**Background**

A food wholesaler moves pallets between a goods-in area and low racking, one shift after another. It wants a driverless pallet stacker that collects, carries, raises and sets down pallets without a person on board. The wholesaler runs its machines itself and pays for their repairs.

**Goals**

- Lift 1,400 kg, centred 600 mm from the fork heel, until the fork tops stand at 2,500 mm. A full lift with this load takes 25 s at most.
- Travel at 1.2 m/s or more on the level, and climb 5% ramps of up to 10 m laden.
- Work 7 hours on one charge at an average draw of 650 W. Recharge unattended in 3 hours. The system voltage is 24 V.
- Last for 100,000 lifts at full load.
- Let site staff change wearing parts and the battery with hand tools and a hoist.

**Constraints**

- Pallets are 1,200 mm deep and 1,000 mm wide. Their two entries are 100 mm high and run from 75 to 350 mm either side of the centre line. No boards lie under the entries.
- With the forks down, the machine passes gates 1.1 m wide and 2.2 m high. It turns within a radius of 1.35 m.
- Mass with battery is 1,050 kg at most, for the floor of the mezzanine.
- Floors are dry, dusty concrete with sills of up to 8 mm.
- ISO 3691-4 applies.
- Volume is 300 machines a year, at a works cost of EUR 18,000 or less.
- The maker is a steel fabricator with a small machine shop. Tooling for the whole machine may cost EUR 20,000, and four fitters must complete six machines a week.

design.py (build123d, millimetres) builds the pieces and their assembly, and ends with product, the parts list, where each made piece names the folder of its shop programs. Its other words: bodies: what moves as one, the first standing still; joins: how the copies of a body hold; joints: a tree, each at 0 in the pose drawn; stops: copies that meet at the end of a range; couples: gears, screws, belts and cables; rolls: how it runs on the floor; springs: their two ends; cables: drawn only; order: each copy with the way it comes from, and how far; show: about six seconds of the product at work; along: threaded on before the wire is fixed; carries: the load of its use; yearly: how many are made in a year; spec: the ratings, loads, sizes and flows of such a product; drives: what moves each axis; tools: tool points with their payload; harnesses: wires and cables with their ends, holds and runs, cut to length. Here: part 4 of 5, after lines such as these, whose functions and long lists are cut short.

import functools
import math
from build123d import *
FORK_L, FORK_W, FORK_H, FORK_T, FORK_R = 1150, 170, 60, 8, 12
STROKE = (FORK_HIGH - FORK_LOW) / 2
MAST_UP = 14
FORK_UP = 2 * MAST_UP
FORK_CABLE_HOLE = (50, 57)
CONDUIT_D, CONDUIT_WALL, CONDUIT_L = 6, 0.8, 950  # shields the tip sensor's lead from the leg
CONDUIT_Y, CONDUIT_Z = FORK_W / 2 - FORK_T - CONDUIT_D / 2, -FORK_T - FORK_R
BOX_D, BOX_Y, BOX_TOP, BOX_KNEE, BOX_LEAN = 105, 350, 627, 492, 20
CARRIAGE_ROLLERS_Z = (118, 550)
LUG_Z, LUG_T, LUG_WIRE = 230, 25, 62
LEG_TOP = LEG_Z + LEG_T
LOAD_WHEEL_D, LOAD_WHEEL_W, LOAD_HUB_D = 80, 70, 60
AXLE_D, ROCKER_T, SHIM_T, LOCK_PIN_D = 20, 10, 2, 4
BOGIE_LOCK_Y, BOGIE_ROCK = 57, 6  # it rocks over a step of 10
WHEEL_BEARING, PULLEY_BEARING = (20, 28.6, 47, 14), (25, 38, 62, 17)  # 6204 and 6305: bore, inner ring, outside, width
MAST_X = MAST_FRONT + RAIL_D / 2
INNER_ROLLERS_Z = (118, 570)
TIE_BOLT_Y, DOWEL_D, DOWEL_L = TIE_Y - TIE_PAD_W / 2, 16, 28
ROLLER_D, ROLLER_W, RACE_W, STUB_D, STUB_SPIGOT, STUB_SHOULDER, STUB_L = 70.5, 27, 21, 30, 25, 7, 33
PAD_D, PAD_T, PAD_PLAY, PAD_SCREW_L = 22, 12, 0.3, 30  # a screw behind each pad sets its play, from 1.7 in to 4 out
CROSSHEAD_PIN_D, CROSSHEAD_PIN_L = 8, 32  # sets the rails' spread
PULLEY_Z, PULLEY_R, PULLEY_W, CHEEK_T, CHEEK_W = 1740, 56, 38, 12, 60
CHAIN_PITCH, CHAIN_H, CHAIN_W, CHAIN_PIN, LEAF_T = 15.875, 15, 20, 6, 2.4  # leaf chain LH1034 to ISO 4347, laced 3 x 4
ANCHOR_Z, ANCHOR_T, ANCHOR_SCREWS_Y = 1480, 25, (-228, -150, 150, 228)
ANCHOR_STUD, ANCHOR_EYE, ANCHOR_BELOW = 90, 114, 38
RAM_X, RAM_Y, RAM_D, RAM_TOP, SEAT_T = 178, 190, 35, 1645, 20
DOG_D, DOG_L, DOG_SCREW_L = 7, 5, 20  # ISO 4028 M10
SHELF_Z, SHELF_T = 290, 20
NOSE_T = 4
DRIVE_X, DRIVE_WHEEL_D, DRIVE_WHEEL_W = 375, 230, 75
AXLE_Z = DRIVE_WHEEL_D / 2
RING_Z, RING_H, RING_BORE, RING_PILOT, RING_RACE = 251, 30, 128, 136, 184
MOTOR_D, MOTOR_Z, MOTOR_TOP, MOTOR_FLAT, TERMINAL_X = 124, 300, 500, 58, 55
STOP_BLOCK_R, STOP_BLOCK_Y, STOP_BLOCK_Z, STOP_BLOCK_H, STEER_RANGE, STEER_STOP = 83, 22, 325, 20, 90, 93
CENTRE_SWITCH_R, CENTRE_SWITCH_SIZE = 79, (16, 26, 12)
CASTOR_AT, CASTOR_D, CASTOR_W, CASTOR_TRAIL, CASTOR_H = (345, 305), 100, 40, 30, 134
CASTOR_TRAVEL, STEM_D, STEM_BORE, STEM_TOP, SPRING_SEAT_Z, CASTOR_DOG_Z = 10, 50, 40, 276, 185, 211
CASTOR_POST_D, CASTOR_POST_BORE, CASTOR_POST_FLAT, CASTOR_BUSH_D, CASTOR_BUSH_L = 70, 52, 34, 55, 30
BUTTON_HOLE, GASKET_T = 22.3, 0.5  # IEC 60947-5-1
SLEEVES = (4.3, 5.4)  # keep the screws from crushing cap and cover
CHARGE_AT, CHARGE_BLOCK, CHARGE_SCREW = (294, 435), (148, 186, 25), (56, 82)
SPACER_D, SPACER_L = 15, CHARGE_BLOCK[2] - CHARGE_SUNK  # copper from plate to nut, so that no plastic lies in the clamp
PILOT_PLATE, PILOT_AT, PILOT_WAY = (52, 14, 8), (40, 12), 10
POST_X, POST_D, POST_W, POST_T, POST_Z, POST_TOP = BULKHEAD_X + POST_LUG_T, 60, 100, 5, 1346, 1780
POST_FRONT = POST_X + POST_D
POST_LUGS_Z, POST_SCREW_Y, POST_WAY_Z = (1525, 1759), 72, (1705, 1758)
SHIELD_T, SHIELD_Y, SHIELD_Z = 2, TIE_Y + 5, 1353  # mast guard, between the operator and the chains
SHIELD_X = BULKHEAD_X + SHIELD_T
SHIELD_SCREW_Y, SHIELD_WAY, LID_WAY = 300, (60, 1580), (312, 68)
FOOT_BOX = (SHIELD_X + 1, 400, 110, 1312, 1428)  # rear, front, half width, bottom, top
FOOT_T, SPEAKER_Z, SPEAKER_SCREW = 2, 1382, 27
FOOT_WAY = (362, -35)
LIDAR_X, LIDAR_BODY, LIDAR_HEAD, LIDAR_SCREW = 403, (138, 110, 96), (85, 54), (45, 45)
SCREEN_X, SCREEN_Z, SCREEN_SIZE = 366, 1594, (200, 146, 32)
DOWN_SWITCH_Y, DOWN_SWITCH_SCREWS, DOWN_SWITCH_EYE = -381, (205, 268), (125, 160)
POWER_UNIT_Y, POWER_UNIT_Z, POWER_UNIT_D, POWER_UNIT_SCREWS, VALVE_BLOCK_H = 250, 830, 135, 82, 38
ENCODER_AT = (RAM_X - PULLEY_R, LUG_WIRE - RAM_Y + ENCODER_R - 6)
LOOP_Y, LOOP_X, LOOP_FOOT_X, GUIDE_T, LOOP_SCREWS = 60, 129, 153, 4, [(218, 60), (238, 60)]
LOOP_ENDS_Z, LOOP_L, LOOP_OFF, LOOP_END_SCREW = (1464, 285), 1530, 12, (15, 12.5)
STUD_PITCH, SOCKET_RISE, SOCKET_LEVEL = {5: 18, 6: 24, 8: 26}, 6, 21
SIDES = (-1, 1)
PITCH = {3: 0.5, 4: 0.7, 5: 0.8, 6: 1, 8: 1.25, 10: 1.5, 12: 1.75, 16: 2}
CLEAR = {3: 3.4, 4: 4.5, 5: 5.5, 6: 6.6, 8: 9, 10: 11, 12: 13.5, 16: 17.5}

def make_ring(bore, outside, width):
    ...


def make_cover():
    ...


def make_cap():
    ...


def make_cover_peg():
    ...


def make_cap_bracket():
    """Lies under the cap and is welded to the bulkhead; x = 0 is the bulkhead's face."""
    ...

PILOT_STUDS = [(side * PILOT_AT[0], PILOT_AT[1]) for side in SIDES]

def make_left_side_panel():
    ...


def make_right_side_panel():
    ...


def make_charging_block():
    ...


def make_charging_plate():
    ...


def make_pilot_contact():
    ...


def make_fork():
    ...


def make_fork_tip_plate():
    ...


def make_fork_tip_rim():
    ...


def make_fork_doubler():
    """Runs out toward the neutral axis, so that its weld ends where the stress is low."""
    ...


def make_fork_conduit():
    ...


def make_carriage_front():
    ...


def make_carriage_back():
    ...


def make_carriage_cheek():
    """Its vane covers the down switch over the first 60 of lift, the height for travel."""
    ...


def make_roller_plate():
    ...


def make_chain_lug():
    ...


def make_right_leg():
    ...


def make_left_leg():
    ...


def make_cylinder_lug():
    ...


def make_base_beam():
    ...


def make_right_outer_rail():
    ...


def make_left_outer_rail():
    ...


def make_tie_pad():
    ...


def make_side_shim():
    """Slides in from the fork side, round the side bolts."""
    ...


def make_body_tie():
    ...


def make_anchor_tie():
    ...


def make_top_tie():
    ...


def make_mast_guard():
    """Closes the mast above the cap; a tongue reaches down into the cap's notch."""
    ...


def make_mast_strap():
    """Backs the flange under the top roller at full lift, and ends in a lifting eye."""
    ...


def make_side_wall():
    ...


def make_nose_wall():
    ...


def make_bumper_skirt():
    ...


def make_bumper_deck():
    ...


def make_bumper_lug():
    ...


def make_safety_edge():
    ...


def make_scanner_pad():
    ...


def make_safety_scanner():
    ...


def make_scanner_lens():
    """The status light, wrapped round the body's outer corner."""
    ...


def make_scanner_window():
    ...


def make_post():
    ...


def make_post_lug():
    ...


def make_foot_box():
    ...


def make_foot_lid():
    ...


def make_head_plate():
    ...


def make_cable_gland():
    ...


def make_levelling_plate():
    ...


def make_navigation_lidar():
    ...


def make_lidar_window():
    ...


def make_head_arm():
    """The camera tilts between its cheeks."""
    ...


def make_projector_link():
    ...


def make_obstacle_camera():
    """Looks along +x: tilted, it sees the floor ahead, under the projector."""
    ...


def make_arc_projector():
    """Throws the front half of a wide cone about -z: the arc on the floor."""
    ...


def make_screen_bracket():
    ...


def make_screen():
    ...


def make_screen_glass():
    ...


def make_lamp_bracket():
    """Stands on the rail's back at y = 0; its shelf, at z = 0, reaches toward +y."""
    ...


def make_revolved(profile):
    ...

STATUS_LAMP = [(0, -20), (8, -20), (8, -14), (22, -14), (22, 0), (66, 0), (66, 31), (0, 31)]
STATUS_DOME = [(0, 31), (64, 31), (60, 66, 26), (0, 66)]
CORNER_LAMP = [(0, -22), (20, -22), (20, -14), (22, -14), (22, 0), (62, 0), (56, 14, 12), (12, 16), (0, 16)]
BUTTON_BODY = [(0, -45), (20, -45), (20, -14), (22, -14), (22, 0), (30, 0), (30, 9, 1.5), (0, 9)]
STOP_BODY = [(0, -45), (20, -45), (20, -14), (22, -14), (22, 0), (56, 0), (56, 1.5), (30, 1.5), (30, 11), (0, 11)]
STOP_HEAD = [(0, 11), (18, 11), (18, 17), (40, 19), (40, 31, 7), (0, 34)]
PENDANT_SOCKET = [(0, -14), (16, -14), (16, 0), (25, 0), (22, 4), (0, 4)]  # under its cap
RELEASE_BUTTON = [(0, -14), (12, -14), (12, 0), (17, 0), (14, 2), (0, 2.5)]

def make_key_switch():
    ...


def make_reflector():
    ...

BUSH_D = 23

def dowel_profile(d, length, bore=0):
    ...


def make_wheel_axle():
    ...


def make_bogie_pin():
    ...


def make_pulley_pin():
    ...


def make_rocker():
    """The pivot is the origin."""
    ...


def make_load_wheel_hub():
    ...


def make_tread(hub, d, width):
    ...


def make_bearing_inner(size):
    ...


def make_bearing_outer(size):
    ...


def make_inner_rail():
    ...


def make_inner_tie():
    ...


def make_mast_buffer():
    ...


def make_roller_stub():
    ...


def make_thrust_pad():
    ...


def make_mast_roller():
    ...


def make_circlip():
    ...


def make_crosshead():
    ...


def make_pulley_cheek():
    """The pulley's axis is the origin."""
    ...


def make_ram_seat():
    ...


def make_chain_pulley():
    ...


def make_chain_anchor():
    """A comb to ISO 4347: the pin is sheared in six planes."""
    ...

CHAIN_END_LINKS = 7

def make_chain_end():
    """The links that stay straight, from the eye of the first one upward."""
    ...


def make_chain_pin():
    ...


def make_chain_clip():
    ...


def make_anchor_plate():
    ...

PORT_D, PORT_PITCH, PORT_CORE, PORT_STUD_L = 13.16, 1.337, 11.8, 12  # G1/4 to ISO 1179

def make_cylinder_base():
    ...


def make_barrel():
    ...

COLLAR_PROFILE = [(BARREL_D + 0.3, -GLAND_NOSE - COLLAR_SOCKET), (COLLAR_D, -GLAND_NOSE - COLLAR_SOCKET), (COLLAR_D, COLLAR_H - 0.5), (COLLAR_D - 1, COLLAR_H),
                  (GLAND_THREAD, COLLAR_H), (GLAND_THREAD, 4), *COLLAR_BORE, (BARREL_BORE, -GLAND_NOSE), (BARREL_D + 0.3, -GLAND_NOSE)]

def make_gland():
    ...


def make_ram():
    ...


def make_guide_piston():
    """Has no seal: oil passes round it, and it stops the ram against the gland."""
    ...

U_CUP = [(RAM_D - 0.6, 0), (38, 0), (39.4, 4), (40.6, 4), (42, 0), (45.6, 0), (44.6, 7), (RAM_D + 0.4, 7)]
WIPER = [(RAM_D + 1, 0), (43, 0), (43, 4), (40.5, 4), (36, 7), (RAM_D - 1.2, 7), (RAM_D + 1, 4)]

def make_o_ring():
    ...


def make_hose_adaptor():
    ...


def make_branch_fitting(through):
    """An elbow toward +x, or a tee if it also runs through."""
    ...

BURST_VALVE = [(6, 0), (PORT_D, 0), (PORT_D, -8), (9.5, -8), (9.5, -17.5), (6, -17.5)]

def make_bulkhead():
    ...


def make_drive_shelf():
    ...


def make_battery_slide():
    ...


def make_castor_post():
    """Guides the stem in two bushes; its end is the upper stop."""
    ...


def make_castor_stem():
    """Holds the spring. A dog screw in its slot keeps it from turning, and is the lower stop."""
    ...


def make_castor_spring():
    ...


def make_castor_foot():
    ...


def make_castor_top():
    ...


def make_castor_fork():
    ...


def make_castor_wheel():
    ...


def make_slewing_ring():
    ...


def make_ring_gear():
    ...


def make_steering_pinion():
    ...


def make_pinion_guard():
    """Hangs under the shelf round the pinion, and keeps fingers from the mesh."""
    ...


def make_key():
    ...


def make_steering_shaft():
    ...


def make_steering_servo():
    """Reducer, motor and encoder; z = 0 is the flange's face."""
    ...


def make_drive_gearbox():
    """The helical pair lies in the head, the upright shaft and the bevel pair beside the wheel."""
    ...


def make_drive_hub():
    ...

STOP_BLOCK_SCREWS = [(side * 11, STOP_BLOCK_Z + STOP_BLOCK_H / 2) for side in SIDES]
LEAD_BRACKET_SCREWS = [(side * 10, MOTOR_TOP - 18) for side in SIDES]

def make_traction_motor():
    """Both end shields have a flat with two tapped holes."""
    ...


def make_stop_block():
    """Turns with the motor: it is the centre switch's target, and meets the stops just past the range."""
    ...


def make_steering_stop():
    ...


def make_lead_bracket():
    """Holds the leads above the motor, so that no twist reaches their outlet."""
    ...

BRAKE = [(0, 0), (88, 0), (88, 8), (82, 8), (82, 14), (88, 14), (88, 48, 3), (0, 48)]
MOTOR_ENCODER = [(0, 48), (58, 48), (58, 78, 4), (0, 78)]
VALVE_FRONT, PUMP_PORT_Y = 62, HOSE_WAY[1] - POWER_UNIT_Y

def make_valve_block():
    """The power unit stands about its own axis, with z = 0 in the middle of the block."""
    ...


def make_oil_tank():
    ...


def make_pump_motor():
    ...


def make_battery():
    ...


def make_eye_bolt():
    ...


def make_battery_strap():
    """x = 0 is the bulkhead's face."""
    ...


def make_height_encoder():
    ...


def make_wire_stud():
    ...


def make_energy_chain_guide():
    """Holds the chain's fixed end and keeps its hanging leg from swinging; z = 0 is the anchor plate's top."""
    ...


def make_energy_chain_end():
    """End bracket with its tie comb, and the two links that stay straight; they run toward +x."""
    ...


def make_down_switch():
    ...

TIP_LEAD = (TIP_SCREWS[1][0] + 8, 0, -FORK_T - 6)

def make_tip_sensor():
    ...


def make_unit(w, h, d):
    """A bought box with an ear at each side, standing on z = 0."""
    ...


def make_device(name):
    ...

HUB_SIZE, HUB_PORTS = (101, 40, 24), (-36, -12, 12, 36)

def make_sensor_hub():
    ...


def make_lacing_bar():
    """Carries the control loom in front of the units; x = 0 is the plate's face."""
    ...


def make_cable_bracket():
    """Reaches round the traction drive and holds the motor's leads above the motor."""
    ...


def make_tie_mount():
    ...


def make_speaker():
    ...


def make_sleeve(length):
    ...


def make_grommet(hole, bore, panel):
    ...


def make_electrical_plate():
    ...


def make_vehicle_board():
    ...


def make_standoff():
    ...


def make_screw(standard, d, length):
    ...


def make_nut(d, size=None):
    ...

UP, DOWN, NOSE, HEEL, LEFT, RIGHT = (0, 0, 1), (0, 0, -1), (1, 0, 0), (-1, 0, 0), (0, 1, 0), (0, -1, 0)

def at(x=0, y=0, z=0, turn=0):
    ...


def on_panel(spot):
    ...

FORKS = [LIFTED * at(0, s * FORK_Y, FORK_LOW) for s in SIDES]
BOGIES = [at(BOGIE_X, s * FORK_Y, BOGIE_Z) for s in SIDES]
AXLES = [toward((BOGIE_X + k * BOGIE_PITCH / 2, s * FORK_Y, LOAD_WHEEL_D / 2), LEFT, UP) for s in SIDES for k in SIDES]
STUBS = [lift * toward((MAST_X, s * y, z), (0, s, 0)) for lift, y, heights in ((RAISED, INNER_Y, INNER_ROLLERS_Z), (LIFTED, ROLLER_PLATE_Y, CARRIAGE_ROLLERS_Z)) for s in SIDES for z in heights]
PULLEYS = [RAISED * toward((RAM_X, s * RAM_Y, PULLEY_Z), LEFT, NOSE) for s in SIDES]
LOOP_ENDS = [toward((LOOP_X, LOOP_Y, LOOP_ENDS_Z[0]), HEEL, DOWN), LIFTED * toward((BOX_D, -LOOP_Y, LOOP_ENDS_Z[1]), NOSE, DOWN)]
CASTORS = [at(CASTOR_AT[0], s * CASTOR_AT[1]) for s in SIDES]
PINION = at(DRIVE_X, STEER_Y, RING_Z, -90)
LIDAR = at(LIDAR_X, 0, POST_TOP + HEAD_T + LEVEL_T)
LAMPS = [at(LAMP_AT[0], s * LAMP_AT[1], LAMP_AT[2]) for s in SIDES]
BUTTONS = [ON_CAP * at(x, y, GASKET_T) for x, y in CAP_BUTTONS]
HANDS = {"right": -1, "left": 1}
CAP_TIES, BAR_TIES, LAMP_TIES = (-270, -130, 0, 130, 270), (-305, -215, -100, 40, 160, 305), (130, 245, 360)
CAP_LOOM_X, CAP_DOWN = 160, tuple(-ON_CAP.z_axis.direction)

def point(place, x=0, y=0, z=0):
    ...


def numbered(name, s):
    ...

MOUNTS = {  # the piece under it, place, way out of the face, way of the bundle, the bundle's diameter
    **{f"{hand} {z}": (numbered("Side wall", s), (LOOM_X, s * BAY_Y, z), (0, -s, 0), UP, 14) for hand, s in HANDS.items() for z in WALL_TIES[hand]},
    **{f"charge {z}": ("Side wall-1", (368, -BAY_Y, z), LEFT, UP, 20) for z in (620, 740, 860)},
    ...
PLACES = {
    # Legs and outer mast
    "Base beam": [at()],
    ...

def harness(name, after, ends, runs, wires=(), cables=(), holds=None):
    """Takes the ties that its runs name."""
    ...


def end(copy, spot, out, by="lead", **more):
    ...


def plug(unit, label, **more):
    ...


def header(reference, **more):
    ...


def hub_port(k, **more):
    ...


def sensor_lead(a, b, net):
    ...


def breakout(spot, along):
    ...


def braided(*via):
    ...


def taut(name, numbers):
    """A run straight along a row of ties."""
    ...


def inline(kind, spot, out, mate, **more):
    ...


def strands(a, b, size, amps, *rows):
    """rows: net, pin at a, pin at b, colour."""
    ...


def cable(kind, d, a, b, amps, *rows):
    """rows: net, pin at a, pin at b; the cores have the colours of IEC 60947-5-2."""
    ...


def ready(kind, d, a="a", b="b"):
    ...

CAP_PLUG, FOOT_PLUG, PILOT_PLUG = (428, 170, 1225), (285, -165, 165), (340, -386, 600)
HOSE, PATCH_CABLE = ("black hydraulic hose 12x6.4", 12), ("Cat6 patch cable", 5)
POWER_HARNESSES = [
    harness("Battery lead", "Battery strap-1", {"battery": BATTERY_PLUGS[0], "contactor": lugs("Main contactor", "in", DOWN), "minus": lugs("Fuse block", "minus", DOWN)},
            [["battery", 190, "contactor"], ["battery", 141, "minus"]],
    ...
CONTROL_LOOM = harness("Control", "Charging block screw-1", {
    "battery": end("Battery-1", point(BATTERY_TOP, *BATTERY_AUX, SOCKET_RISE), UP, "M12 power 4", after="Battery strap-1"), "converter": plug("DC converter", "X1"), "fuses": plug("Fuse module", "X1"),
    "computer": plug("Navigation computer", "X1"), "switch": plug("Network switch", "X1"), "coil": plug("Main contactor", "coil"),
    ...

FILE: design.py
CAP_LOOM = harness("Cap", "Panel nut-1", {
    **{f"stop {k}": end(f"Emergency stop-{k}", point(BUTTONS[k - 1], z=-45), CAP_DOWN, "ferrule", row=LEFT, pitch=5) for k in (1, 2)},
    "plug": inline("Micro-Fit 2x7", CAP_PLUG, UP, "Control.cap", row=LEFT, pitch=3, after="@cap"),
    "key": end("Key switch-1", point(BUTTONS[4], z=-45), CAP_DOWN, "ferrule", row=LEFT, pitch=5),
    "reset": end("Reset button-1", point(BUTTONS[5], z=-45), CAP_DOWN, "ferrule", row=LEFT, pitch=12),
    **{f"lamp {k}": end(f"Corner lamp-{k}", point(BUTTONS[k + 1], z=-22), CAP_DOWN, "spade 2.8", row=LEFT, pitch=8) for k in (1, 2)},
}, [
    ["plug", 105, "cap 130"], braided(*taut("cap", CAP_TIES[:-1]), 170, "cap 270"), ["key", 100, "cap 0"], ["reset", 90, "cap 0"],
    ["stop 1", 160, "cap 270"], ["lamp 1", 85, "cap 270"], ["stop 2", 160, "cap -270"], ["lamp 2", 85, "cap -270"],
], [
    *strands("plug", "stop 1", 0.34, 0.1, ("STOP_A", 1, 1, "yellow"), ("STOP_B", 3, 3, "yellow")), *strands("stop 1", "stop 2", 0.34, 0.1, ("STOP_A_LINK", 2, 1, "yellow"), ("STOP_B_LINK", 4, 3, "yellow")),
    *strands("plug", "stop 2", 0.34, 0.1, ("STOP_A_BACK", 2, 2, "yellow"), ("STOP_B_BACK", 4, 4, "yellow")), *strands("plug", "reset", 0.34, 0.1, ("RESET", 5, 1, "yellow"), ("RESET_BACK", 6, 2, "yellow")),
    *strands("plug", "key", 0.34, 0.1, ("KEY", 9, 1, "white"), ("KEY_BACK", 10, 2, "white"), ("MANUAL", 7, 3, "yellow"), ("MANUAL_BACK", 8, 4, "yellow")),
    *strands("plug", "lamp 2", 0.34, 0.1, ("+24V", 11, 1, "red"), ("TURN_R", 12, 2, "green")), *strands("plug", "lamp 1", 0.34, 0.1, ("+24V", 13, 1, "red"), ("TURN_L", 14, 2, "green")),
])

CAMERA, PROJECTOR, HUB = PLACES["Obstacle camera"][0], PLACES["Arc projector"][0], PLACES["Sensor hub"][0]
HEAD_LOOM = harness("Head", "Panel nut-8", {
    "board": header("J5", fitted_in_place=True), "lidar port": plug("Network switch", "lidar", keyed="any port serves", fitted_in_place=True),
    "camera port": plug("Network switch", "camera", keyed="any port serves", fitted_in_place=True),
    "lidar": end("Navigation lidar-1", point(LIDAR, -LIDAR_BODY[0] / 2 - 5, 0, 58), HEEL, "screw"), "camera": end("Obstacle camera-1", point(CAMERA, -22, 0, -2), tuple(-CAMERA.x_axis.direction)),
    "projector": end("Arc projector-1", point(PROJECTOR, z=14), tuple(PROJECTOR.z_axis.direction)), "speaker": end("Speaker-1", (FOOT_BOX[1] - 30, 0, SPEAKER_Z - 20), DOWN, "spade 2.8", row=LEFT, pitch=6),
    **{f"{hand} lamp": end(numbered("Status lamp", s), point(f, z=-20), DOWN, "M8 3") for (hand, s), f in zip(HANDS.items(), LAMPS)},
}, [
    ["board", 210, (350, -70, 1290), "post"], ["board", 200, (372, -60, 1295), "speaker"], ["lidar port", 120, "post"], ["camera port", 120, "post"], braided("post", 285, "top"),
    ["top", 160, "gland", 73, "lidar"], ["top", 215, (POST_FRONT, 0, POST_WAY_Z[1]), "head", 60, "camera"], ["head", 245, (474, 0, 1778), (495, 0, 1800), (550, 0, 1818), (592, 0, 1800), "projector"],
    *[["top", 180, (POST_X + POST_D / 2, s * POST_W / 2, POST_WAY_Z[0]), *taut(f"{hand} lamp", LAMP_TIES), 150, (276, s * 405, 1695), (262, s * 425, 1670), (238, s * 437, 1668), f"{hand} lamp"] for hand, s in HANDS.items()],
], strands("board", "speaker", 0.34, 0.2, ("+24V", 7, 1, "red"), ("VOICE", 8, 2, "grey")), [
    ready(*PATCH_CABLE, "lidar port", "lidar"), ready(*PATCH_CABLE, "camera port", "camera"), cable("2x0.34 cable", 4.5, "board", "projector", 0.35, ("+24V", 1, 1), ("ARC", 2, 2)),
    *[cable("2x0.34 cable", 4.5, "board", f"{hand} lamp", 0.1, ("+24V", k, 1), ("STATUS", k + 1, 3)) for hand, k in zip(HANDS, (3, 5))],
], {"top": breakout((POST_X + POST_D / 2, 0, 1640), UP), "gland": {"by": "Cable gland-1", "at": point(PLACES["Cable gland"][0], z=7), "along": UP}})

SENSOR_HARNESSES = [
    harness("Mast foot", "Down switch screw-1", {
        "plug": inline("M12 8", FOOT_PLUG, DOWN, "Control.foot"), "height": end("Height encoder-1", (ENCODER_AT[0] + 34, ENCODER_AT[1] - 18, LEG_TOP + 16), NOSE),
        "down": end("Down switch-1", (DOWN_SWITCH_EYE[0], DOWN_SWITCH_Y, DOWN_SWITCH_EYE[1] - 14), DOWN),
    }, [["plug", 79, "beam rear", 95, "height"], ["beam rear", 170, (170, -148, 82), (135, -160, 81), "beam front", 86, "beam corner", 130, (133, -352, 84), "down"]], cables=[
        cable("4x0.25 cable", 4.7, "plug", name, 0.05, ("SENSOR+", 3 * k + 1, 1), ("GND", 3 * k + 2, 3), (name.upper(), 3 * k + 3, 4), (f"{name.upper()}_2", k + 7, 2)) for k, name in enumerate(("height", "down"))]),
    harness("Pilot lead", "Pilot screw-1", {
        "plug": inline("Micro-Fit 2x1", PILOT_PLUG, DOWN, "Control.pilot"),
        **{f"pilot {k}": end(f"Pilot screw-{k}", point(on_panel(CHARGE_AT), *spot, PILOT_WAY), out, "ring M4", row=LEFT) for k, spot, out in zip((1, 2), PILOT_STUDS, (NOSE, HEEL))},
    }, [["plug", 220, (327, -385, 500), (326, -402, 458), (318, -415, 455), (295, -415, 455), "pilot 1"], ["plug", 200, (328, -381, 490), (326, -402, 442), (315, -415, 439), "pilot 2"]],
            strands("plug", "pilot 1", 0.34, 0.01, ("PILOT", 1, 1, "white")) + strands("plug", "pilot 2", 0.34, 0.01, ("DOCKED", 2, 1, "grey"))),
    harness("Computer LAN", "Holder screw-1", {"a": plug("Network switch", "LAN", keyed="any port serves"), "b": plug("Navigation computer", "LAN")}, [["a", 155, (325, 100, 1303), "b"]], cables=[ready(*PATCH_CABLE)]),
    harness("Screen", "Screen bracket screw-1", {"a": plug("Network switch", "screen", keyed="any port serves"),
                                                 "b": end("Screen-1", point(PLACES["Screen"][0], FOOT_WAY[1], -SCREEN_SIZE[1] / 2 - SOCKET_RISE, SCREEN_SIZE[2] / 2), DOWN)},
            [["a", 285, (348, -40, 1340), (*FOOT_WAY, FOOT_BOX[4]), "b"]], cables=[ready(*PATCH_CABLE)]),
    harness("Upper switch", "Post screw-1", {"a": header("J7", fitted_in_place=True), "b": end("Upper switch-1", point(PLACES["Upper switch"][0], z=100), UP)},
            [["a", 360, (345, -160, 1285), (325, -85, 1305), (LID_WAY[0], -LID_WAY[1], FOOT_BOX[4]), "right post", 205, (SHIELD_X, -SHIELD_WAY[0], SHIELD_WAY[1]), (245, -85, 1570), "b"]],
            cables=[cable("3x0.25 cable", 4.3, "a", "b", 0.05, ("SENSOR+", 1, 1), ("GND", 2, 2), ("UPPER", 3, 3))]),
    harness("Carriage loop", "Post screw-1", {"a": header("J6", fitted_in_place=True), "b": end("Sensor hub-1", point(HUB, HUB_PORTS[0], 0, HUB_SIZE[2] + SOCKET_RISE), NOSE, "M12 5")},
            [["a", 500, (375, -110, 1265), (370, 20, 1280), (325, 72, 1325), (*LID_WAY, FOOT_BOX[4]), "left post", 350, (SHIELD_X, *SHIELD_WAY), (170, LOOP_Y, 1575), "loop"],
             {"via": ["loop", LOOP_L, *[(BOX_D + LOOP_OFF, y, z) for y, z in ((LOOP_Y, 220), (0, 160), (-LOOP_Y, 220))], "carriage"], "chain": True}, ["carriage", 105, (110, -52, 368), "b"]],
            cables=[cable("4x0.34 screened chain cable, twisted pairs", 6, "a", "b", 0.35, ("SENSOR+", 1, 2), ("GND", 2, 3), ("CANH", 3, 4), ("CANL", 4, 5))],
            holds={name: {"tie": copy, "at": point(place, z=LOOP_OFF), "along": DOWN} for name, copy, place in zip(("loop", "carriage"), ("Energy chain end-1", "Energy chain end-2"), LOOP_ENDS)}),
    harness("Pallet sensors", "Carriage unit screw-1", {
        "load port": hub_port(1), "load": end("Load sensor-1", point(PLACES["Load sensor"][0], 0, 12, 20), UP),
        "camera port": hub_port(2), "camera": end("Pallet camera-1", point(PLACES["Pallet camera"][0], 0, 15, 18), UP),
    }, [["load port", 70, "hub"], ["camera port", 70, "hub"], ["hub", 143, "load"], ["hub", 98, "camera"]], cables=[
        sensor_lead("load port", "load", "LOAD"), cable("4x0.14 cable, twisted pairs", 3.8, "camera port", "camera", 0.2, ("SENSOR+", 1, 1), ("GND", 3, 3), ("CANH", 2, 2), ("CANL", 4, 4))]),
    *[harness(f"Fork tip {hand}", "Carriage unit screw-1", {"port": hub_port(k, fitted_in_place=True), "tip": end(numbered("Tip sensor", s), point(f, *TIP_LEAD), NOSE)},
              [["port", 150, f"{hand} box", 1285, point(f, FORK_CABLE_HOLE[0], -s * FORK_CABLE_HOLE[1]), *[point(f, -x, -s * CONDUIT_Y, CONDUIT_Z) for x in range(-5, CONDUIT_L + 6, 80)], f"{hand} toe", 75, "tip"]],
              cables=[sensor_lead("port", "tip", f"TIP {hand}")]) for (hand, s), f, k in zip(HANDS.items(), FORKS, (0, 3))],
]
HARNESSES = [*POWER_HARNESSES, CONTROL_LOOM, CAP_LOOM, HEAD_LOOM, *SENSOR_HARNESSES]


def copies(name, piece):
    return [place * piece for place in PLACES[name]]


if __name__ == "__main__":
    assembly = Compound(children=[
        *copies("Base beam", make_base_beam()),  # Base beam
        *copies("Right leg", make_right_leg()),  # Right leg
        *copies("Left leg", make_left_leg()),  # Left leg
        *copies("Cylinder lug", make_cylinder_lug()),  # Cylinder lug
        *copies("Right outer rail", make_right_outer_rail()),  # Right outer rail
        *copies("Left outer rail", make_left_outer_rail()),  # Left outer rail
        *copies("Tie pad", make_tie_pad()),  # Tie pad
        *copies("Body tie", make_body_tie()),  # Body tie
        *copies("Anchor tie", make_anchor_tie()),  # Anchor tie
        *copies("Top tie", make_top_tie()),  # Top tie
        *copies("Mast strap", make_mast_strap()),  # Mast strap
        *copies("Mast buffer", make_mast_buffer()),  # Mast buffer
        *copies("Mast dowel", make_revolved(dowel_profile(DOWEL_D, DOWEL_L))),  # Mast dowel
        *copies("Mast guard", make_mast_guard()),  # Mast guard
        *copies("Guard screw", make_screw("ISO7380", 6, 12)),  # Guard screw
        *copies("Guard grommet", make_grommet(12, 7, SHIELD_T)),  # Guard grommet
        *copies("Rocker", make_rocker()),  # Rocker
        *copies("Rocker bush", make_ring(AXLE_D, BUSH_D, ROCKER_T)),  # Rocker bush
        *copies("Wheel axle", make_wheel_axle()),  # Wheel axle
        *copies("Bogie pin", make_bogie_pin()),  # Bogie pin
        *copies("Spring pin", make_ring(2.4, LOCK_PIN_D, 40)),  # Spring pin
        *copies("Load wheel hub", make_load_wheel_hub()),  # Load wheel hub
        *copies("Load wheel tread", make_tread(LOAD_HUB_D, LOAD_WHEEL_D, LOAD_WHEEL_W)),  # Load wheel tread
        *copies("Wheel bearing inner", make_bearing_inner(WHEEL_BEARING)),  # Wheel bearing inner
        *copies("Wheel bearing outer", make_bearing_outer(WHEEL_BEARING)),  # Wheel bearing outer
        *copies("Wheel shim", make_ring(AXLE_D + 0.1, 28, SHIM_T)),  # Wheel shim
        *copies("Inner rail", make_inner_rail()),  # Inner rail
        *copies("Inner tie", make_inner_tie()),  # Inner tie
        *copies("Roller stub", make_roller_stub()),  # Roller stub
        *copies("Roller race", make_ring(STUB_D, 42, RACE_W)),  # Roller race
        *copies("Mast roller", make_mast_roller()),  # Mast roller
        *copies("Circlip", make_circlip()),  # Circlip
        *copies("Thrust pad", make_thrust_pad()),  # Thrust pad
        *copies("Pad screw", make_screw("ISO4026", 16, PAD_SCREW_L)),  # Pad screw
        *copies("Roller stop screw", make_screw("ISO4762", 10, 30)),  # Roller stop screw
        *copies("Crosshead", make_crosshead()),  # Crosshead
        *copies("Crosshead pin", make_revolved(dowel_profile(CROSSHEAD_PIN_D, CROSSHEAD_PIN_L, 5))),  # Crosshead pin
        *copies("Crosshead screw", make_screw("ISO4762", 8, 35)),  # Crosshead screw
        *copies("Pulley cheek", make_pulley_cheek()),  # Pulley cheek
        *copies("Ram seat", make_ram_seat()),  # Ram seat
        *copies("Chain pulley", make_chain_pulley()),  # Chain pulley
        *copies("Pulley pin", make_pulley_pin()),  # Pulley pin
        *copies("Pulley bearing inner", make_bearing_inner(PULLEY_BEARING)),  # Pulley bearing inner
        *copies("Pulley bearing outer", make_bearing_outer(PULLEY_BEARING)),  # Pulley bearing outer
        *copies("Pulley spacer", make_ring(25.1, 35, PULLEY_W - 2 * PULLEY_BEARING[3])),  # Pulley spacer
        *copies("Pulley shim", make_ring(25.1, 35, SHIM_T)),  # Pulley shim
        *copies("Anchor plate", make_anchor_plate()),  # Anchor plate
        *copies("Anchor plate screw", make_screw("ISO4762", 12, 35)),  # Anchor plate screw
        *copies("Cylinder base", make_cylinder_base()),  # Cylinder base
        *copies("Barrel", make_barrel()),  # Barrel
        *copies("Cylinder collar", make_revolved(COLLAR_PROFILE)),  # Cylinder collar
        *copies("Gland", make_gland()),  # Gland
        *copies("Rod seal", make_revolved(U_CUP)),  # Rod seal
        *copies("Rod wiper", make_revolved(WIPER)),  # Rod wiper
        *copies("Gland O-ring", make_o_ring()),  # Gland O-ring
        *copies("Bleed seal", make_ring(6.7, 11, 1)),  # Bleed seal
        *copies("Bleed screw", make_screw("ISO4762", 6, 8)),  # Bleed screw
        *copies("Ram", make_ram()),  # Ram
        *copies("Guide piston", make_guide_piston()),  # Guide piston
        *copies("Piston screw", make_screw("ISO4762", 12, 50)),  # Piston screw
        *copies("Ram screw", make_screw("ISO4762", 12, 40)),  # Ram screw
        *copies("Dog screw", make_screw("ISO4028", 10, DOG_SCREW_L)),  # Dog screw
        *copies("Dog screw nut", make_nut(10)),  # Dog screw nut
        *copies("Burst valve", make_revolved(BURST_VALVE)),  # Burst valve
        *copies("Hose adaptor", make_hose_adaptor()),  # Hose adaptor
        *copies("Hose tee", make_branch_fitting(True)),  # Hose tee
        *copies("Hose elbow", make_branch_fitting(False)),  # Hose elbow
        *copies("Chain anchor", make_chain_anchor()),  # Chain anchor
        *copies("Anchor nut", make_nut(16)),  # Anchor nut
        *copies("Leaf chain end", make_chain_end()),  # Leaf chain end
        *copies("Chain pin", make_chain_pin()),  # Chain pin
        *copies("Chain clip", make_chain_clip()),  # Chain clip
        *copies("Fork", make_fork()),  # Fork
        *copies("Fork tip plate", make_fork_tip_plate()),  # Fork tip plate
        *copies("Fork tip rim", make_fork_tip_rim()),  # Fork tip rim
        *copies("Fork doubler", make_fork_doubler()),  # Fork doubler
        *copies("Fork conduit", make_fork_conduit()),  # Fork conduit
        *copies("Carriage front", make_carriage_front()),  # Carriage front
        *copies("Carriage back", make_carriage_back()),  # Carriage back
        *copies("Carriage cheek", make_carriage_cheek()),  # Carriage cheek
        *copies("Roller plate", make_roller_plate()),  # Roller plate
        *copies("Chain lug", make_chain_lug()),  # Chain lug
        *copies("Tip sensor", make_tip_sensor()),  # Tip sensor
        *copies("Tip sensor screw", make_screw("ISO4762", 4, 16)),  # Tip sensor screw
        *copies("Pallet camera", make_unit(79, 30, 35)),  # Pallet camera
        *copies("Load sensor", make_unit(17, 24, 30)),  # Load sensor
        *copies("Sensor hub", make_sensor_hub()),  # Sensor hub
        *copies("Fork grommet", make_grommet(12, 8, FORK_T)),  # Fork grommet
        *copies("Carriage unit screw", make_screw("ISO4762", 4, 10)),  # Carriage unit screw
        *copies("Height encoder", make_height_encoder()),  # Height encoder
        *copies("Encoder screw", make_screw("ISO7380", 5, 12)),  # Encoder screw
        *copies("Wire stud", make_wire_stud()),  # Wire stud
        *copies("Down switch", make_down_switch()),  # Down switch
        *copies("Down switch screw", make_screw("ISO7380", 5, 25)),  # Down switch screw
        *copies("Upper switch", make_revolved([(0, 0), (12, 0), (12, 100), (0, 100)])),  # Upper switch
        *copies("Switch nut", make_nut(12)),  # Switch nut
        *copies("Energy chain guide", make_energy_chain_guide()),  # Energy chain guide
        *copies("Chain guide screw", make_screw("ISO7380", 6, 16)),  # Chain guide screw
        *copies("Energy chain end", make_energy_chain_end()),  # Energy chain end
        *copies("Energy chain screw", make_screw("ISO4762", 4, 8)),  # Energy chain screw
        *copies("Drive shelf", make_drive_shelf()),  # Drive shelf
        *copies("Bulkhead", make_bulkhead()),  # Bulkhead
        *copies("Side wall", make_side_wall()),  # Side wall
        *copies("Nose wall", make_nose_wall()),  # Nose wall
        *copies("Bumper lug", make_bumper_lug()),  # Bumper lug
        *copies("Cap bracket", make_cap_bracket()),  # Cap bracket
        *copies("Pinion guard", make_pinion_guard()),  # Pinion guard
        *copies("Steering stop", make_steering_stop()),  # Steering stop
        *copies("Hose grommet", make_grommet(36, 28, SHELF_T)),  # Hose grommet
        *copies("Castor post", make_castor_post()),  # Castor post
        *copies("Castor bush", make_ring(STEM_D, CASTOR_BUSH_D, CASTOR_BUSH_L)),  # Castor bush
        *copies("Castor foot", make_castor_foot()),  # Castor foot
        *copies("Castor stem", make_castor_stem()),  # Castor stem
        *copies("Stem screw", make_screw("ISO10642", 12, 30)),  # Stem screw
        *copies("Castor spring", make_castor_spring()),  # Castor spring
        *copies("Castor top", make_castor_top()),  # Castor top
        *copies("Castor fork", make_castor_fork()),  # Castor fork
        *copies("Castor wheel", make_castor_wheel()),  # Castor wheel
        *copies("Castor screw", make_screw("ISO4762", 8, 20)),  # Castor screw
        *copies("Mast bolt", make_screw("ISO4762", 16, 35)),  # Mast bolt
        *copies("Mast washer", make_ring(17, 30, 3)),  # Mast washer
        *copies("Side shim", make_side_shim()),  # Side shim
        *copies("Side bolt", make_screw("ISO4762", 12, 25)),  # Side bolt
        *copies("Slewing ring", make_slewing_ring()),  # Slewing ring
        *copies("Ring gear", make_ring_gear()),  # Ring gear
        *copies("Ring screw", make_screw("ISO4762", 12, 40)),  # Ring screw
        *copies("Gear screw", make_screw("ISO4762", 8, 25)),  # Gear screw
        *copies("Drive gearbox", make_drive_gearbox()),  # Drive gearbox
        *copies("Traction motor", make_traction_motor()),  # Traction motor
        *copies("Traction brake", make_revolved(BRAKE)),  # Traction brake
        *copies("Traction encoder", make_revolved(MOTOR_ENCODER)),  # Traction encoder
        *copies("Stop block", make_stop_block()),  # Stop block
        *copies("Stop block screw", make_screw("ISO10642", 8, 40)),  # Stop block screw
        *copies("Lead bracket", make_lead_bracket()),  # Lead bracket
        *copies("Lead bracket screw", make_screw("ISO7380", 5, 12)),  # Lead bracket screw
        *copies("Centre switch", make_unit(*CENTRE_SWITCH_SIZE)),  # Centre switch
        *copies("Centre switch screw", make_screw("ISO4762", 4, 12)),  # Centre switch screw
        *copies("Drive hub", make_drive_hub()),  # Drive hub
        *copies("Drive tyre", make_tread(180, DRIVE_WHEEL_D, DRIVE_WHEEL_W)),  # Drive tyre
        *copies("Steering servo", make_steering_servo()),  # Steering servo
        *copies("Steering shaft", make_steering_shaft()),  # Steering shaft
        *copies("Key", make_key()),  # Key
        *copies("Steering pinion", make_steering_pinion()),  # Steering pinion
        *copies("Pinion washer", make_ring(CLEAR[6], 25, 3)),  # Pinion washer
        *copies("Pinion screw", make_screw("ISO4762", 6, 16)),  # Pinion screw
        *copies("Servo screw", make_screw("ISO4762", 6, 25)),  # Servo screw
        *copies("Valve block", make_valve_block()),  # Valve block
        *copies("Oil tank", make_oil_tank()),  # Oil tank
        *copies("Pump motor", make_pump_motor()),  # Pump motor
        *copies("Pump bolt", make_screw("ISO4762", 6, 55)),  # Pump bolt
        *copies("Power unit screw", make_screw("ISO4762", 10, 30)),  # Power unit screw
        *copies("Ledge pin", make_revolved(dowel_profile(10, 22, 6))),  # Ledge pin
        *copies("Battery", make_battery()),  # Battery
        *copies("Battery slide", make_battery_slide()),  # Battery slide
        *copies("Slide screw", make_screw("ISO10642", 4, 12)),  # Slide screw
        *copies("Battery eye", make_eye_bolt()),  # Battery eye
        *copies("Battery strap", make_battery_strap()),  # Battery strap
        *copies("Strap screw", make_screw("ISO4762", 8, 12)),  # Strap screw
        *copies("Electrical plate", make_electrical_plate()),  # Electrical plate
        *copies("Plate screw", make_screw("ISO4762", 6, 16)),  # Plate screw
        *copies("Navigation computer", make_device("Navigation computer")),  # Navigation computer
        *copies("Network switch", make_device("Network switch")),  # Network switch
        *copies("Safety controller", make_device("Safety controller")),  # Safety controller
        *copies("DC converter", make_device("DC converter")),  # DC converter
        *copies("Fuse module", make_device("Fuse module")),  # Fuse module
        *copies("Traction drive", make_device("Traction drive")),  # Traction drive
        *copies("Steering drive", make_device("Steering drive")),  # Steering drive
        *copies("Fuse block", make_device("Fuse block")),  # Fuse block
        *copies("Main contactor", make_device("Main contactor")),  # Main contactor
        *copies("Precharge relay", make_device("Precharge relay")),  # Precharge relay
        *copies("Unit screw", make_screw("ISO4762", 4, 12)),  # Unit screw
        *copies("Lacing bar", make_lacing_bar()),  # Lacing bar
        *copies("Cable bracket", make_cable_bracket()),  # Cable bracket
        *copies("Holder screw", make_screw("ISO4762", 4, 10)),  # Holder screw
        *copies("Tie mount", make_tie_mount()),  # Tie mount
        *copies("Standoff", make_standoff()),  # Standoff
        *copies("Vehicle board", make_vehicle_board()),  # Vehicle board
        *copies("Board screw", make_screw("ISO4762", 3, 6)),  # Board screw
        *copies("Bumper deck", make_bumper_deck()),  # Bumper deck
        *copies("Bumper skirt", make_bumper_skirt()),  # Bumper skirt
        *copies("Safety edge", make_safety_edge()),  # Safety edge
        *copies("Bumper screw", make_screw("ISO7380", 8, 16)),  # Bumper screw
        *copies("Scanner pad", make_scanner_pad()),  # Scanner pad
        *copies("Safety scanner", make_safety_scanner()),  # Safety scanner
        *copies("Scanner window", make_scanner_window()),  # Scanner window
        *copies("Scanner lens", make_scanner_lens()),  # Scanner lens
        *copies("Scanner screw", make_screw("ISO4762", 5, 30)),  # Scanner screw
        *copies("Nose grommet", make_grommet(26, 20, NOSE_T)),  # Nose grommet
        *copies("Post", make_post()),  # Post
        *copies("Post lug", make_post_lug()),  # Post lug
        *copies("Foot box", make_foot_box()),  # Foot box
        *copies("Foot lid", make_foot_lid()),  # Foot lid
        *copies("Head plate", make_head_plate()),  # Head plate
        *copies("Post screw", make_screw("ISO4762", 8, 20)),  # Post screw
        *copies("Post grommet", make_grommet(25, 20, POST_T)),  # Post grommet
        *copies("Lid grommet", make_grommet(25, 20, FOOT_T)),  # Lid grommet
        *copies("Cable gland", make_cable_gland()),  # Cable gland
        *copies("Speaker", make_speaker()),  # Speaker
        *copies("Speaker screw", make_screw("ISO7380", 4, 10)),  # Speaker screw
        *copies("Levelling screw", make_screw("ISO4026", 5, 6)),  # Levelling screw
        *copies("Levelling plate", make_levelling_plate()),  # Levelling plate
        *copies("Navigation lidar", make_navigation_lidar()),  # Navigation lidar
        *copies("Lidar window", make_lidar_window()),  # Lidar window
        *copies("Lidar screw", make_screw("ISO7380", 5, 20)),  # Lidar screw
        *copies("Head arm", make_head_arm()),  # Head arm
        *copies("Head arm screw", make_screw("ISO7380", 5, 8)),  # Head arm screw
        *copies("Projector link", make_projector_link()),  # Projector link
        *copies("Obstacle camera", make_obstacle_camera()),  # Obstacle camera
        *copies("Arc projector", make_arc_projector()),  # Arc projector
        *copies("Tilt screw", make_screw("ISO7380", 6, 12)),  # Tilt screw
        *copies("Screen bracket", make_screen_bracket()),  # Screen bracket
        *copies("Screen", make_screen()),  # Screen
        *copies("Screen glass", make_screen_glass()),  # Screen glass

        *copies("Screen screw", make_screw("ISO7380", 5, 12)),  # Screen screw
        *copies("Screen bracket screw", make_screw("ISO7380", 5, 8)),  # Screen bracket screw
        *copies("Lamp bracket", make_lamp_bracket()),  # Lamp bracket
        *copies("Lamp bracket screw", make_screw("ISO7380", 5, 12)),  # Lamp bracket screw
        *copies("Status lamp", make_revolved(STATUS_LAMP)),  # Status lamp
        *copies("Status lamp dome", make_revolved(STATUS_DOME)),  # Status lamp dome
        *copies("Cap", make_cap()),  # Cap
        *copies("Short sleeve", make_sleeve(SLEEVES[0])),  # Short sleeve
        *copies("Long sleeve", make_sleeve(SLEEVES[1])),  # Long sleeve
        *copies("Cap screw", make_screw("ISO7380", 6, 12)),  # Cap screw
        *copies("Panel gasket", make_ring(22, 30, GASKET_T + 0.1)),  # Panel gasket
        *copies("Emergency stop", make_revolved(STOP_BODY)),  # Emergency stop
        *copies("Emergency stop head", make_revolved(STOP_HEAD)),  # Emergency stop head
        *copies("Corner lamp", make_revolved(CORNER_LAMP)),  # Corner lamp
        *copies("Key switch", make_key_switch()),  # Key switch
        *copies("Reset button", make_revolved(BUTTON_BODY)),  # Reset button
        *copies("Panel nut", make_nut(22)),  # Panel nut
        *copies("Right side panel", make_right_side_panel()),  # Right side panel
        *copies("Left side panel", make_left_side_panel()),  # Left side panel
        *copies("Side panel screw", make_screw("ISO7380", 6, 8)),  # Side panel screw
        *copies("Reflector", make_reflector()),  # Reflector
        *copies("Pendant socket", make_revolved(PENDANT_SOCKET)),  # Pendant socket
        *copies("Socket nut", make_nut(16, (20, 4))),  # Socket nut
        *copies("Brake release button", make_revolved(RELEASE_BUTTON)),  # Brake release button
        *copies("Charging block", make_charging_block()),  # Charging block
        *copies("Charging plate", make_charging_plate()),  # Charging plate
        *copies("Pilot contact", make_pilot_contact()),  # Pilot contact
        *copies("Contact spacer", make_ring(CLEAR[8], SPACER_D, SPACER_L)),  # Contact spacer
        *copies("Contact screw", make_screw("ISO10642", 8, 25)),  # Contact screw
        *copies("Contact stud", make_screw("ISO10642", 8, 55)),  # Contact stud
        *copies("Contact nut", make_nut(8)),  # Contact nut
        *copies("Pilot screw", make_screw("ISO10642", 4, 25)),  # Pilot screw
        *copies("Pilot nut", make_nut(4)),  # Pilot nut
        *copies("Charging block washer", make_ring(5.3, 10, 1)),  # Charging block washer
        *copies("Charging block screw", make_screw("ISO7380", 5, 35)),  # Charging block screw
        *copies("Cover", make_cover()),  # Cover
        *copies("Cover peg", make_cover_peg()),  # Cover peg
        *copies("Peg grommet", make_grommet(12, 8, NOSE_T)),  # Peg grommet
        *copies("Cover washer", make_ring(8, 18, 1)),  # Cover washer
        *copies("Cover screw", make_screw("ISO7380", 6, 14)),  # Cover screw
    ])

# ---- The product
S355, S235, DC01, PIN_STEEL = "structural steel S355", "mild steel S235", "steel DC01", "alloy steel 42CrMo4"
BLACK, ZINC = "#1d1f24 paint", "zinc steel"
LOAD_WHEEL = "polyurethane load wheel 80 x 70 on a steel hub with 47 mm seats, 600 kg"
MAST_ROLLER = "sealed mast roller bearing 30 x 70.5 x 27, 35 kN"
BEARING_6305 = "ball bearing 6305-2RS, 25 x 62 x 17"
CASTOR = "heavy swivel castor, top plate 100 x 85, 100 x 40 polyurethane, 350 kg"
SLEWING_RING = "sealed four-point slewing ring bearing 128 x 230 x 40, outer gear module 2.5, 90 teeth"
TRACTION_UNIT = "upright wheel drive, 115 N m at the wheel: motor 24 V 1.5 kW, bevel gearbox 26:1, spring brake of 10 N m with release screws, two-channel safety encoder, wheel 230 x 75"
STEERING_UNIT = "servo motor 24 V 400 W 3000 rpm with multi-turn absolute safety encoder and planetary gearbox 40:1"
POWER_UNIT = "hydraulic power unit 24 V 2.2 kW, 2.5 ml gear pump, 200 bar, 5 l tank, check and relief valves, pressure-compensated proportional lowering seat valve, 150 A PWM speed controller"
SCANNER = "safety laser scanner, 270 degrees, 8 switched field sets, M12 12-pin, 24 V, 4 W"
NAVIGATION_LIDAR = "navigation lidar, 360 degrees, PoE, 10 W"
TOUCH_SCREEN = "7 inch touch screen with Wi-Fi aerial, PoE, 7 W"
STATUS_LIGHT = "green LED dome lamp 66 mm, 24 V, 2 W"
STOP_BUTTON = "emergency stop button 22 mm, 40 mm head, twist release, 2 NC, with yellow disc"


def thread(d, start, end, male=False, pitch=None):
    return {"male": male, "d": d, "pitch": pitch or PITCH[d], "from": start, "to": end}


def tapped(d, spots, z, depth):
    return [thread(d, (x, y, z), (x, y, z + depth)) for x, y in spots]


def tilt_threads(z, half):
    return [thread(6, (0, s * half, z), (0, s * (half - 14), z)) for s in SIDES]


PORT_STUD = [thread(PORT_D, (0, 0, 0), (0, 0, -PORT_STUD_L), True, PORT_PITCH)]
MOTOR_THREADS = [thread(d, (MOTOR_FLAT, y, z), (MOTOR_FLAT - depth, y, z)) for d, depth, spots in ((8, 18, STOP_BLOCK_SCREWS), (5, 12, LEAD_BRACKET_SCREWS)) for y, z in spots]
PANEL_THREAD = [thread(22, (0, 0, 0), (0, 0, -14), True, 1.5)]
VALVE_THREADS = [thread(10, (-POWER_UNIT_D / 2 - 2, s * POWER_UNIT_SCREWS / 2, 0), (18 - POWER_UNIT_D / 2, s * POWER_UNIT_SCREWS / 2, 0)) for s in SIDES] + [thread(PORT_D, (VALVE_FRONT, PUMP_PORT_Y, 0), (VALVE_FRONT - 15, PUMP_PORT_Y, 0), pitch=PORT_PITCH)]


def made(folder, material, finish, **more):
    return {"folder": folder, "material": material, "finish": finish, **more}


def bought(name, material, finish, grams, **more):
    return {"bought": name, "material": material, "finish": finish, "grams": grams, **more}


def each(*names):
    return [f"{name}-{k + 1}" for name in names for k in range(len(PLACES[name]))]


def some(numbers, *names):
    return [f"{name}-{k}" for name in names for k in numbers]


def pair(k):
    return (2 * k - 1, 2 * k)


def joined(how, first, second):
    """Joins two pieces or lists of copies: each copy of the longer list to its share of the shorter."""
    first, second = (each(side) if isinstance(side, str) else side for side in (first, second))
    count = max(len(first), len(second))
    return [[first[k * len(first) // count], second[k * len(second) // count], how] for k in range(count)]


def put(what, way=None, travel=100):
    return {"put": each(what) if isinstance(what, str) else what, **({"from": way, "travel": travel} if way else {})}


def drive_in(name, numbers=None, travel=70):
    """Steps that bring copies in along their own z axes."""
    ways = {}
    for k in numbers or range(1, len(PLACES[name]) + 1):
        ways.setdefault(tuple(round(v, 4) + 0 for v in PLACES[name][k - 1].z_axis.direction), []).append(f"{name}-{k}")
    return [put(group, way, travel) for way, group in ways.items()]


def group(name, steps, *path):
    """A sub-assembly, and the moves that lead from its place to the outside."""
    return [{"group": name, "steps": steps}, {"put": [f"@{name}"], **({"path": path} if path else {})}]


def mounts_on(*pieces):
    return drive_in("Tie mount", mount_numbers(*pieces), 20)


def through_window(name, numbers, first):
    """Steps that bring copies into the carriage through the lower window of its back."""
    spots = {k: PLACES[name][k - 1].position + first for k in numbers}
    return [{"put": [f"{name}-{k}"], "path": [first, (0, -spot.Y, 200 - spot.Z), (200, 0, 0)]} for k, spot in spots.items()]


def mount_numbers(*pieces):
    return [k for k, mount in enumerate(MOUNTS.values(), 1) if mount[0] in each(*pieces)]


def hinge(name, on, place, axis, **more):
    return {"name": name, "type": "hinge", "on": on, "moves": name, "at": tuple(place.position), "axis": axis, **more}


def bearing_steps(kind, k):
    return [put(some([n], f"{kind} bearing inner", f"{kind} bearing outer"), way, 40) for n, way in zip(pair(k), (RIGHT, LEFT))]


def bogie_steps(k):
    right, left = pair(k)
    steps = [put([f"Rocker-{right}"]), put(some(pair(k), "Wheel axle"), LEFT), put([f"Wheel shim-{2 * w - 1}" for w in pair(k)], LEFT)]
    for w in pair(k):
        steps += group(f"load wheel {w}", [put(some([w], "Load wheel hub", "Load wheel tread")), *bearing_steps("Wheel", w)], (0, 110, 0))
    steps += [put([f"Wheel shim-{2 * w}" for w in pair(k)], LEFT), put([f"Rocker-{left}"], LEFT), put([f"Rocker bush-{right}"], RIGHT), put([f"Rocker bush-{left}"], LEFT)]
    steps += [put(some(range(4 * k - 3, 4 * k + 1), "Spring pin"), UP)]
    return [*group(f"bogie {k}", steps, (0, 0, 120)), put([f"Bogie pin-{k}"], (RIGHT, LEFT)[k - 1], 150), put([f"Spring pin-{8 + k}"], UP)]


def roller_steps(numbers):
    rollers = [put(some([k], "Roller race", "Mast roller"), tuple(STUBS[k - 1].z_axis.direction), 40) for k in numbers]
    return [*rollers, *drive_in("Circlip", numbers), *drive_in("Thrust pad", numbers), *drive_in("Pad screw", numbers)]


def cylinder_steps(k):
    one = lambda name: [f"{name}-{k}"]
    ram = group(f"ram {k}", [put(one("Ram")), put(one("Guide piston"), DOWN), put(one("Piston screw"), DOWN)], (0, 0, 1350))
    gland = group(f"gland {k}", [put(one("Gland")), put(one("Rod seal"), UP, 40), put(one("Rod wiper"), UP, 30), put(one("Gland O-ring"), DOWN, 30),
                                 *drive_in("Bleed seal", [k]), *drive_in("Bleed screw", [k])], (0, 0, 200))
    return group(f"cylinder {k}", [put(one("Cylinder base")), put(one("Barrel"), UP), put(one("Cylinder collar"), UP), *drive_in("Burst valve", [k]), *ram, *gland], (0, 0, 1800))


def castor_steps(k):
    stem = [put([f"Castor stem-{k}"]), put([f"Castor foot-{k}"], DOWN), *drive_in("Stem screw", [k]), put(some([k], "Castor top", "Castor fork", "Castor wheel"), DOWN),
            *drive_in("Castor screw", range(4 * k - 3, 4 * k + 1)), put([f"Castor spring-{k}"], UP, 120)]
    return [*[put([f"Castor bush-{n}"], DOWN, 130) for n in pair(k)[::-1]], *group(f"castor {k}", stem, (0, 0, -280)), *drive_in("Dog screw", [2 + k]), *drive_in("Dog screw nut", [2 + k])]


def pulley_steps(k):
    first, second = bearing_steps("Pulley", k)
    return [*group(f"pulley {k}", [put([f"Chain pulley-{k}"]), first, put([f"Pulley spacer-{k}"], LEFT, 40), second], (-120, 0, 0)), put(some(pair(k), "Pulley shim"), HEEL),
            {"put": [f"Pulley pin-{k}"], "path": [(0, -72 * SIDES[k - 1], 0), (-200, 0, 0)]}, put([f"Spring pin-{10 + n}" for n in pair(k)], HEEL)]


def anchor_steps(k):
    parts = [put([f"Chain anchor-{k}"]), put([f"Anchor nut-{3 * k - 2}"], DOWN), put([f"Leaf chain end-{k}"], UP), put([f"Chain pin-{k}"], RIGHT), put([f"Chain clip-{k}"], HEEL, 30)]
    return [*group(f"anchor {k}", parts, (0, 0, 450)), put([f"Anchor nut-{3 * k - 1}"], DOWN, 45), put([f"Anchor nut-{3 * k}"], DOWN, 45)]


def chain(s):
    """A leaf chain between its straight end links: from the outer mast over the pulley to the carriage."""
    y, z, top = s * RAM_Y, PULLEY_Z + MAST_UP, ANCHOR_EYE - ANCHOR_BELOW + CHAIN_END_LINKS * CHAIN_PITCH
    crown = ["inner mast", (RAM_X, y, z + PULLEY_R), HEEL]
    falls = ([["chassis", (RAM_X + PULLEY_R, y, ANCHOR_Z + top), UP], ["inner mast", (RAM_X + PULLEY_R, y, z), UP], crown],
             [crown, ["inner mast", (RAM_X - PULLEY_R, y, z), DOWN], ["carriage", (RAM_X - PULLEY_R, y, LUG_Z + FORK_UP + top), DOWN]])
    return [{"d": CHAIN_H - 1, "finish": "blackened steel", "through": fall} for fall in falls]


def energy_chain():
    """The links that roll. Their bend rises half as fast as the carriage, as the inner mast does."""
    x, (top, low) = BOX_D + LOOP_OFF, (place.position.Z for place in LOOP_ENDS)
    bend = (top + low + math.pi * LOOP_Y - LOOP_L) / 2
    return {"d": 15, "finish": "black plastic", "through": [
        ["chassis", (x, LOOP_Y, top - 50), DOWN], ["inner mast", (x, LOOP_Y, bend), DOWN], ["inner mast", (x, 0, bend - LOOP_Y), RIGHT],
        ["inner mast", (x, -LOOP_Y, bend), UP], ["carriage", (x, -LOOP_Y, low - 50), UP]]}


MAST_SET, CARRIAGE_SET = (1, 2, 3, 4), (5, 6, 7, 8)
STUB_PIECES = ("Roller stub", "Roller race", "Circlip", "Thrust pad", "Pad screw")
OUTER_RAILS, LEGS = each("Right outer rail", "Left outer rail"), each("Right leg", "Left leg")
LIFT_RANGE = (-MAST_UP, STROKE - MAST_UP)
PAYLOAD, LOAD_CENTRE = 1400, 600

BODIES = {
    "chassis": ["Base beam-1"],
    "inner mast": each("Inner rail", "Inner tie", "Crosshead", "Crosshead pin", "Crosshead screw", "Pulley cheek", "Ram seat", "Pulley pin", "Pulley bearing inner", "Pulley spacer", "Pulley shim", "Ram", "Guide piston", "Piston screw", "Ram screw")
    + some(MAST_SET, *STUB_PIECES) + some(range(11, 15), "Spring pin"),
    "carriage": each("Fork", "Fork tip plate", "Fork tip rim", "Fork doubler", "Fork conduit", "Carriage front", "Carriage back", "Carriage cheek", "Roller plate", "Chain lug", "Tip sensor", "Tip sensor screw", "Pallet camera", "Load sensor", "Sensor hub", "Carriage unit screw", "Wire stud", "Fork grommet")
    + some(CARRIAGE_SET, *STUB_PIECES) + some((3, 4), "Chain anchor", "Leaf chain end", "Chain pin", "Chain clip", "Energy chain screw") + ["Energy chain end-2"]
    + some(range(7, 13), "Anchor nut") + some(mount_numbers("Fork tip plate", "Carriage front"), "Tie mount"),
    "steering": each("Ring gear", "Gear screw", "Drive gearbox", "Traction motor", "Traction brake", "Traction encoder", "Stop block", "Stop block screw", "Lead bracket", "Lead bracket screw"),
    "traction": each("Drive hub", "Drive tyre"),
    "steering pinion": each("Steering shaft", "Key", "Steering pinion", "Pinion washer", "Pinion screw"),
    **{f"bogie {k}": some(pair(k), "Rocker", "Rocker bush", "Wheel axle") + some(range(4 * k - 3, 4 * k + 1), "Wheel bearing inner", "Wheel shim", "Spring pin") for k in (1, 2)},
    **{f"load wheel {k}": some([k], "Load wheel hub", "Load wheel tread") + some(pair(k), "Wheel bearing outer") for k in (1, 2, 3, 4)},
    **{f"castor slide {k}": some([k], "Castor stem", "Castor foot", "Stem screw", "Castor top") + some(range(4 * k - 3, 4 * k + 1), "Castor screw") for k in (1, 2)},
    **{f"castor swivel {k}": [f"Castor fork-{k}"] for k in (1, 2)},
    **{f"castor wheel {k}": [f"Castor wheel-{k}"] for k in (1, 2)},
    **{f"pulley {k}": [f"Chain pulley-{k}", *some(pair(k), "Pulley bearing outer")] for k in (1, 2)},
    **{f"roller {k}": [f"Mast roller-{k}"] for k in MAST_SET + CARRIAGE_SET},
}

JOINTS = [
    {"name": "mast lift", "type": "slide", "on": "chassis", "moves": "inner mast", "at": (MAST_X, 0, INNER_ROLLERS_Z[1]), "axis": UP, "range": LIFT_RANGE},
    {"name": "fork lift", "type": "slide", "on": "inner mast", "moves": "carriage", "at": (MAST_X, 0, CARRIAGE_ROLLERS_Z[1]), "axis": UP, "range": LIFT_RANGE},
    hinge("steering", "chassis", at(DRIVE_X, 0, RING_Z + RING_H / 2), UP, range=(-STEER_RANGE, STEER_RANGE)),
    hinge("traction", "steering", at(DRIVE_X, 0, AXLE_Z), LEFT),
    hinge("steering pinion", "chassis", PINION, UP),
    *[hinge(f"bogie {k}", "chassis", place, LEFT, range=(-BOGIE_ROCK, BOGIE_ROCK), holds_by="load") for k, place in enumerate(BOGIES, 1)],
    *[hinge(f"load wheel {k}", f"bogie {(k + 1) // 2}", place, LEFT) for k, place in enumerate(AXLES, 1)],
    *[{"name": f"castor slide {k}", "type": "slide", "on": "chassis", "moves": f"castor slide {k}", "at": point(place, z=CASTOR_DOG_Z), "axis": UP, "range": (-CASTOR_TRAVEL, CASTOR_TRAVEL), "holds_by": "load"}
      for k, place in enumerate(CASTORS, 1)],
    *[hinge(f"castor swivel {k}", f"castor slide {k}", place * at(z=CASTOR_H - 15), UP) for k, place in enumerate(CASTORS, 1)],
    *[hinge(f"castor wheel {k}", f"castor swivel {k}", place, LEFT) for k, place in enumerate(PLACES["Castor wheel"], 1)],
    *[hinge(f"pulley {k}", "inner mast", place, LEFT) for k, place in enumerate(PULLEYS, 1)],
    *[hinge(f"roller {k}", "inner mast" if k in MAST_SET else "carriage", place, LEFT) for k, place in enumerate(PLACES["Mast roller"], 1)],
]

WELDS = [  # MAG. The base beam is bevelled by torch and welded through; bevel and weld metal are drawn as a solid butt
    ("Base beam", LEGS),
    (LEGS, OUTER_RAILS),  # the rear flange is welded through: its groove is filled against a fillet of 8, which runs round the inside of the channel
    (LEGS, "Cylinder lug"), ("Mast strap", OUTER_RAILS), ("Tie pad", OUTER_RAILS * 4), ("Tie pad", each("Body tie", "Anchor tie", "Top tie")),
    ("Inner tie", "Inner rail"), ("Roller stub", each("Inner rail", "Roller plate")), ("Crosshead", "Pulley cheek"), ("Ram seat", "Pulley cheek"),
    ("Barrel", "Cylinder base"), ("Barrel", "Cylinder collar"),
    ("Fork", "Fork tip plate"), ("Fork", "Fork tip rim"), ("Fork tip plate", "Fork tip rim"), ("Fork", "Fork doubler"),
    ("Fork", "Carriage front"),  # a fillet of 6 on both faces of the plate, unbroken round the fork's corners, laid before the cheeks go on
    ("Fork", "Carriage back"),
    ("Carriage back", "Carriage front"), ("Carriage cheek", "Carriage front"), ("Carriage cheek", "Carriage back"), ("Roller plate", "Carriage back"), ("Chain lug", "Carriage back"),
    ("Drive shelf", "Bulkhead"), ("Drive shelf", "Side wall"), ("Bulkhead", "Side wall"), ("Drive shelf", "Nose wall"), ("Nose wall", "Side wall"), ("Bumper lug", "Side wall"),
    ("Bulkhead", "Cap bracket"), ("Drive shelf", "Pinion guard"), ("Drive shelf", "Castor post"), ("Drive shelf", "Steering stop"), ("Bumper deck", "Bumper skirt"),
    ("Post", "Post lug"), ("Post", "Head plate"), ("Post", "Foot lid"), ("Foot lid", "Foot box"),
]
PRESSED = [  # wrapped bushes and spring pins are oversize as sold, and drawn as fitted
    ("Rocker", "Rocker bush"), ("Load wheel hub", "Wheel bearing outer"), ("Chain pulley", "Pulley bearing outer"), ("Roller stub", "Thrust pad"), ("Castor post", "Castor bush"),
    ("Spring pin", [f"Rocker-{k}" for k in (1, 2, 1, 2, 3, 4, 3, 4)] + LEGS + each("Pulley cheek")), ("Crosshead pin", "Inner rail"), ("Ledge pin", "Bulkhead"), ("Mast dowel", "Body tie"),
]
GLUED = [("Mast buffer", LEGS), ("Safety edge", "Bumper skirt"), ("Reflector", "Right side panel"), ("Cover peg", "Cover"), ("Tie mount", [mount[0] for mount in MOUNTS.values()]),
         ("Cover washer", [under for k in (1, 2) for under in (f"Side wall-{k}", f"Cover washer-{3 * k - 2}", f"Side wall-{k}")])]

ORDER = [
    *group("leg frame", [put("Base beam"), put("Right leg", RIGHT), put("Left leg", LEFT), put("Cylinder lug", UP), put(OUTER_RAILS, UP), put("Tie pad", NOSE),
                         put(each("Body tie", "Anchor tie", "Top tie"), NOSE), put("Mast strap", HEEL)]),
    *drive_in("Mast dowel"), put("Mast buffer", HEEL, 150), *mounts_on("Right leg"), *bogie_steps(1), *bogie_steps(2),
    put("Height encoder", UP), *drive_in("Encoder screw"), put("Down switch", HEEL), *drive_in("Down switch screw"),
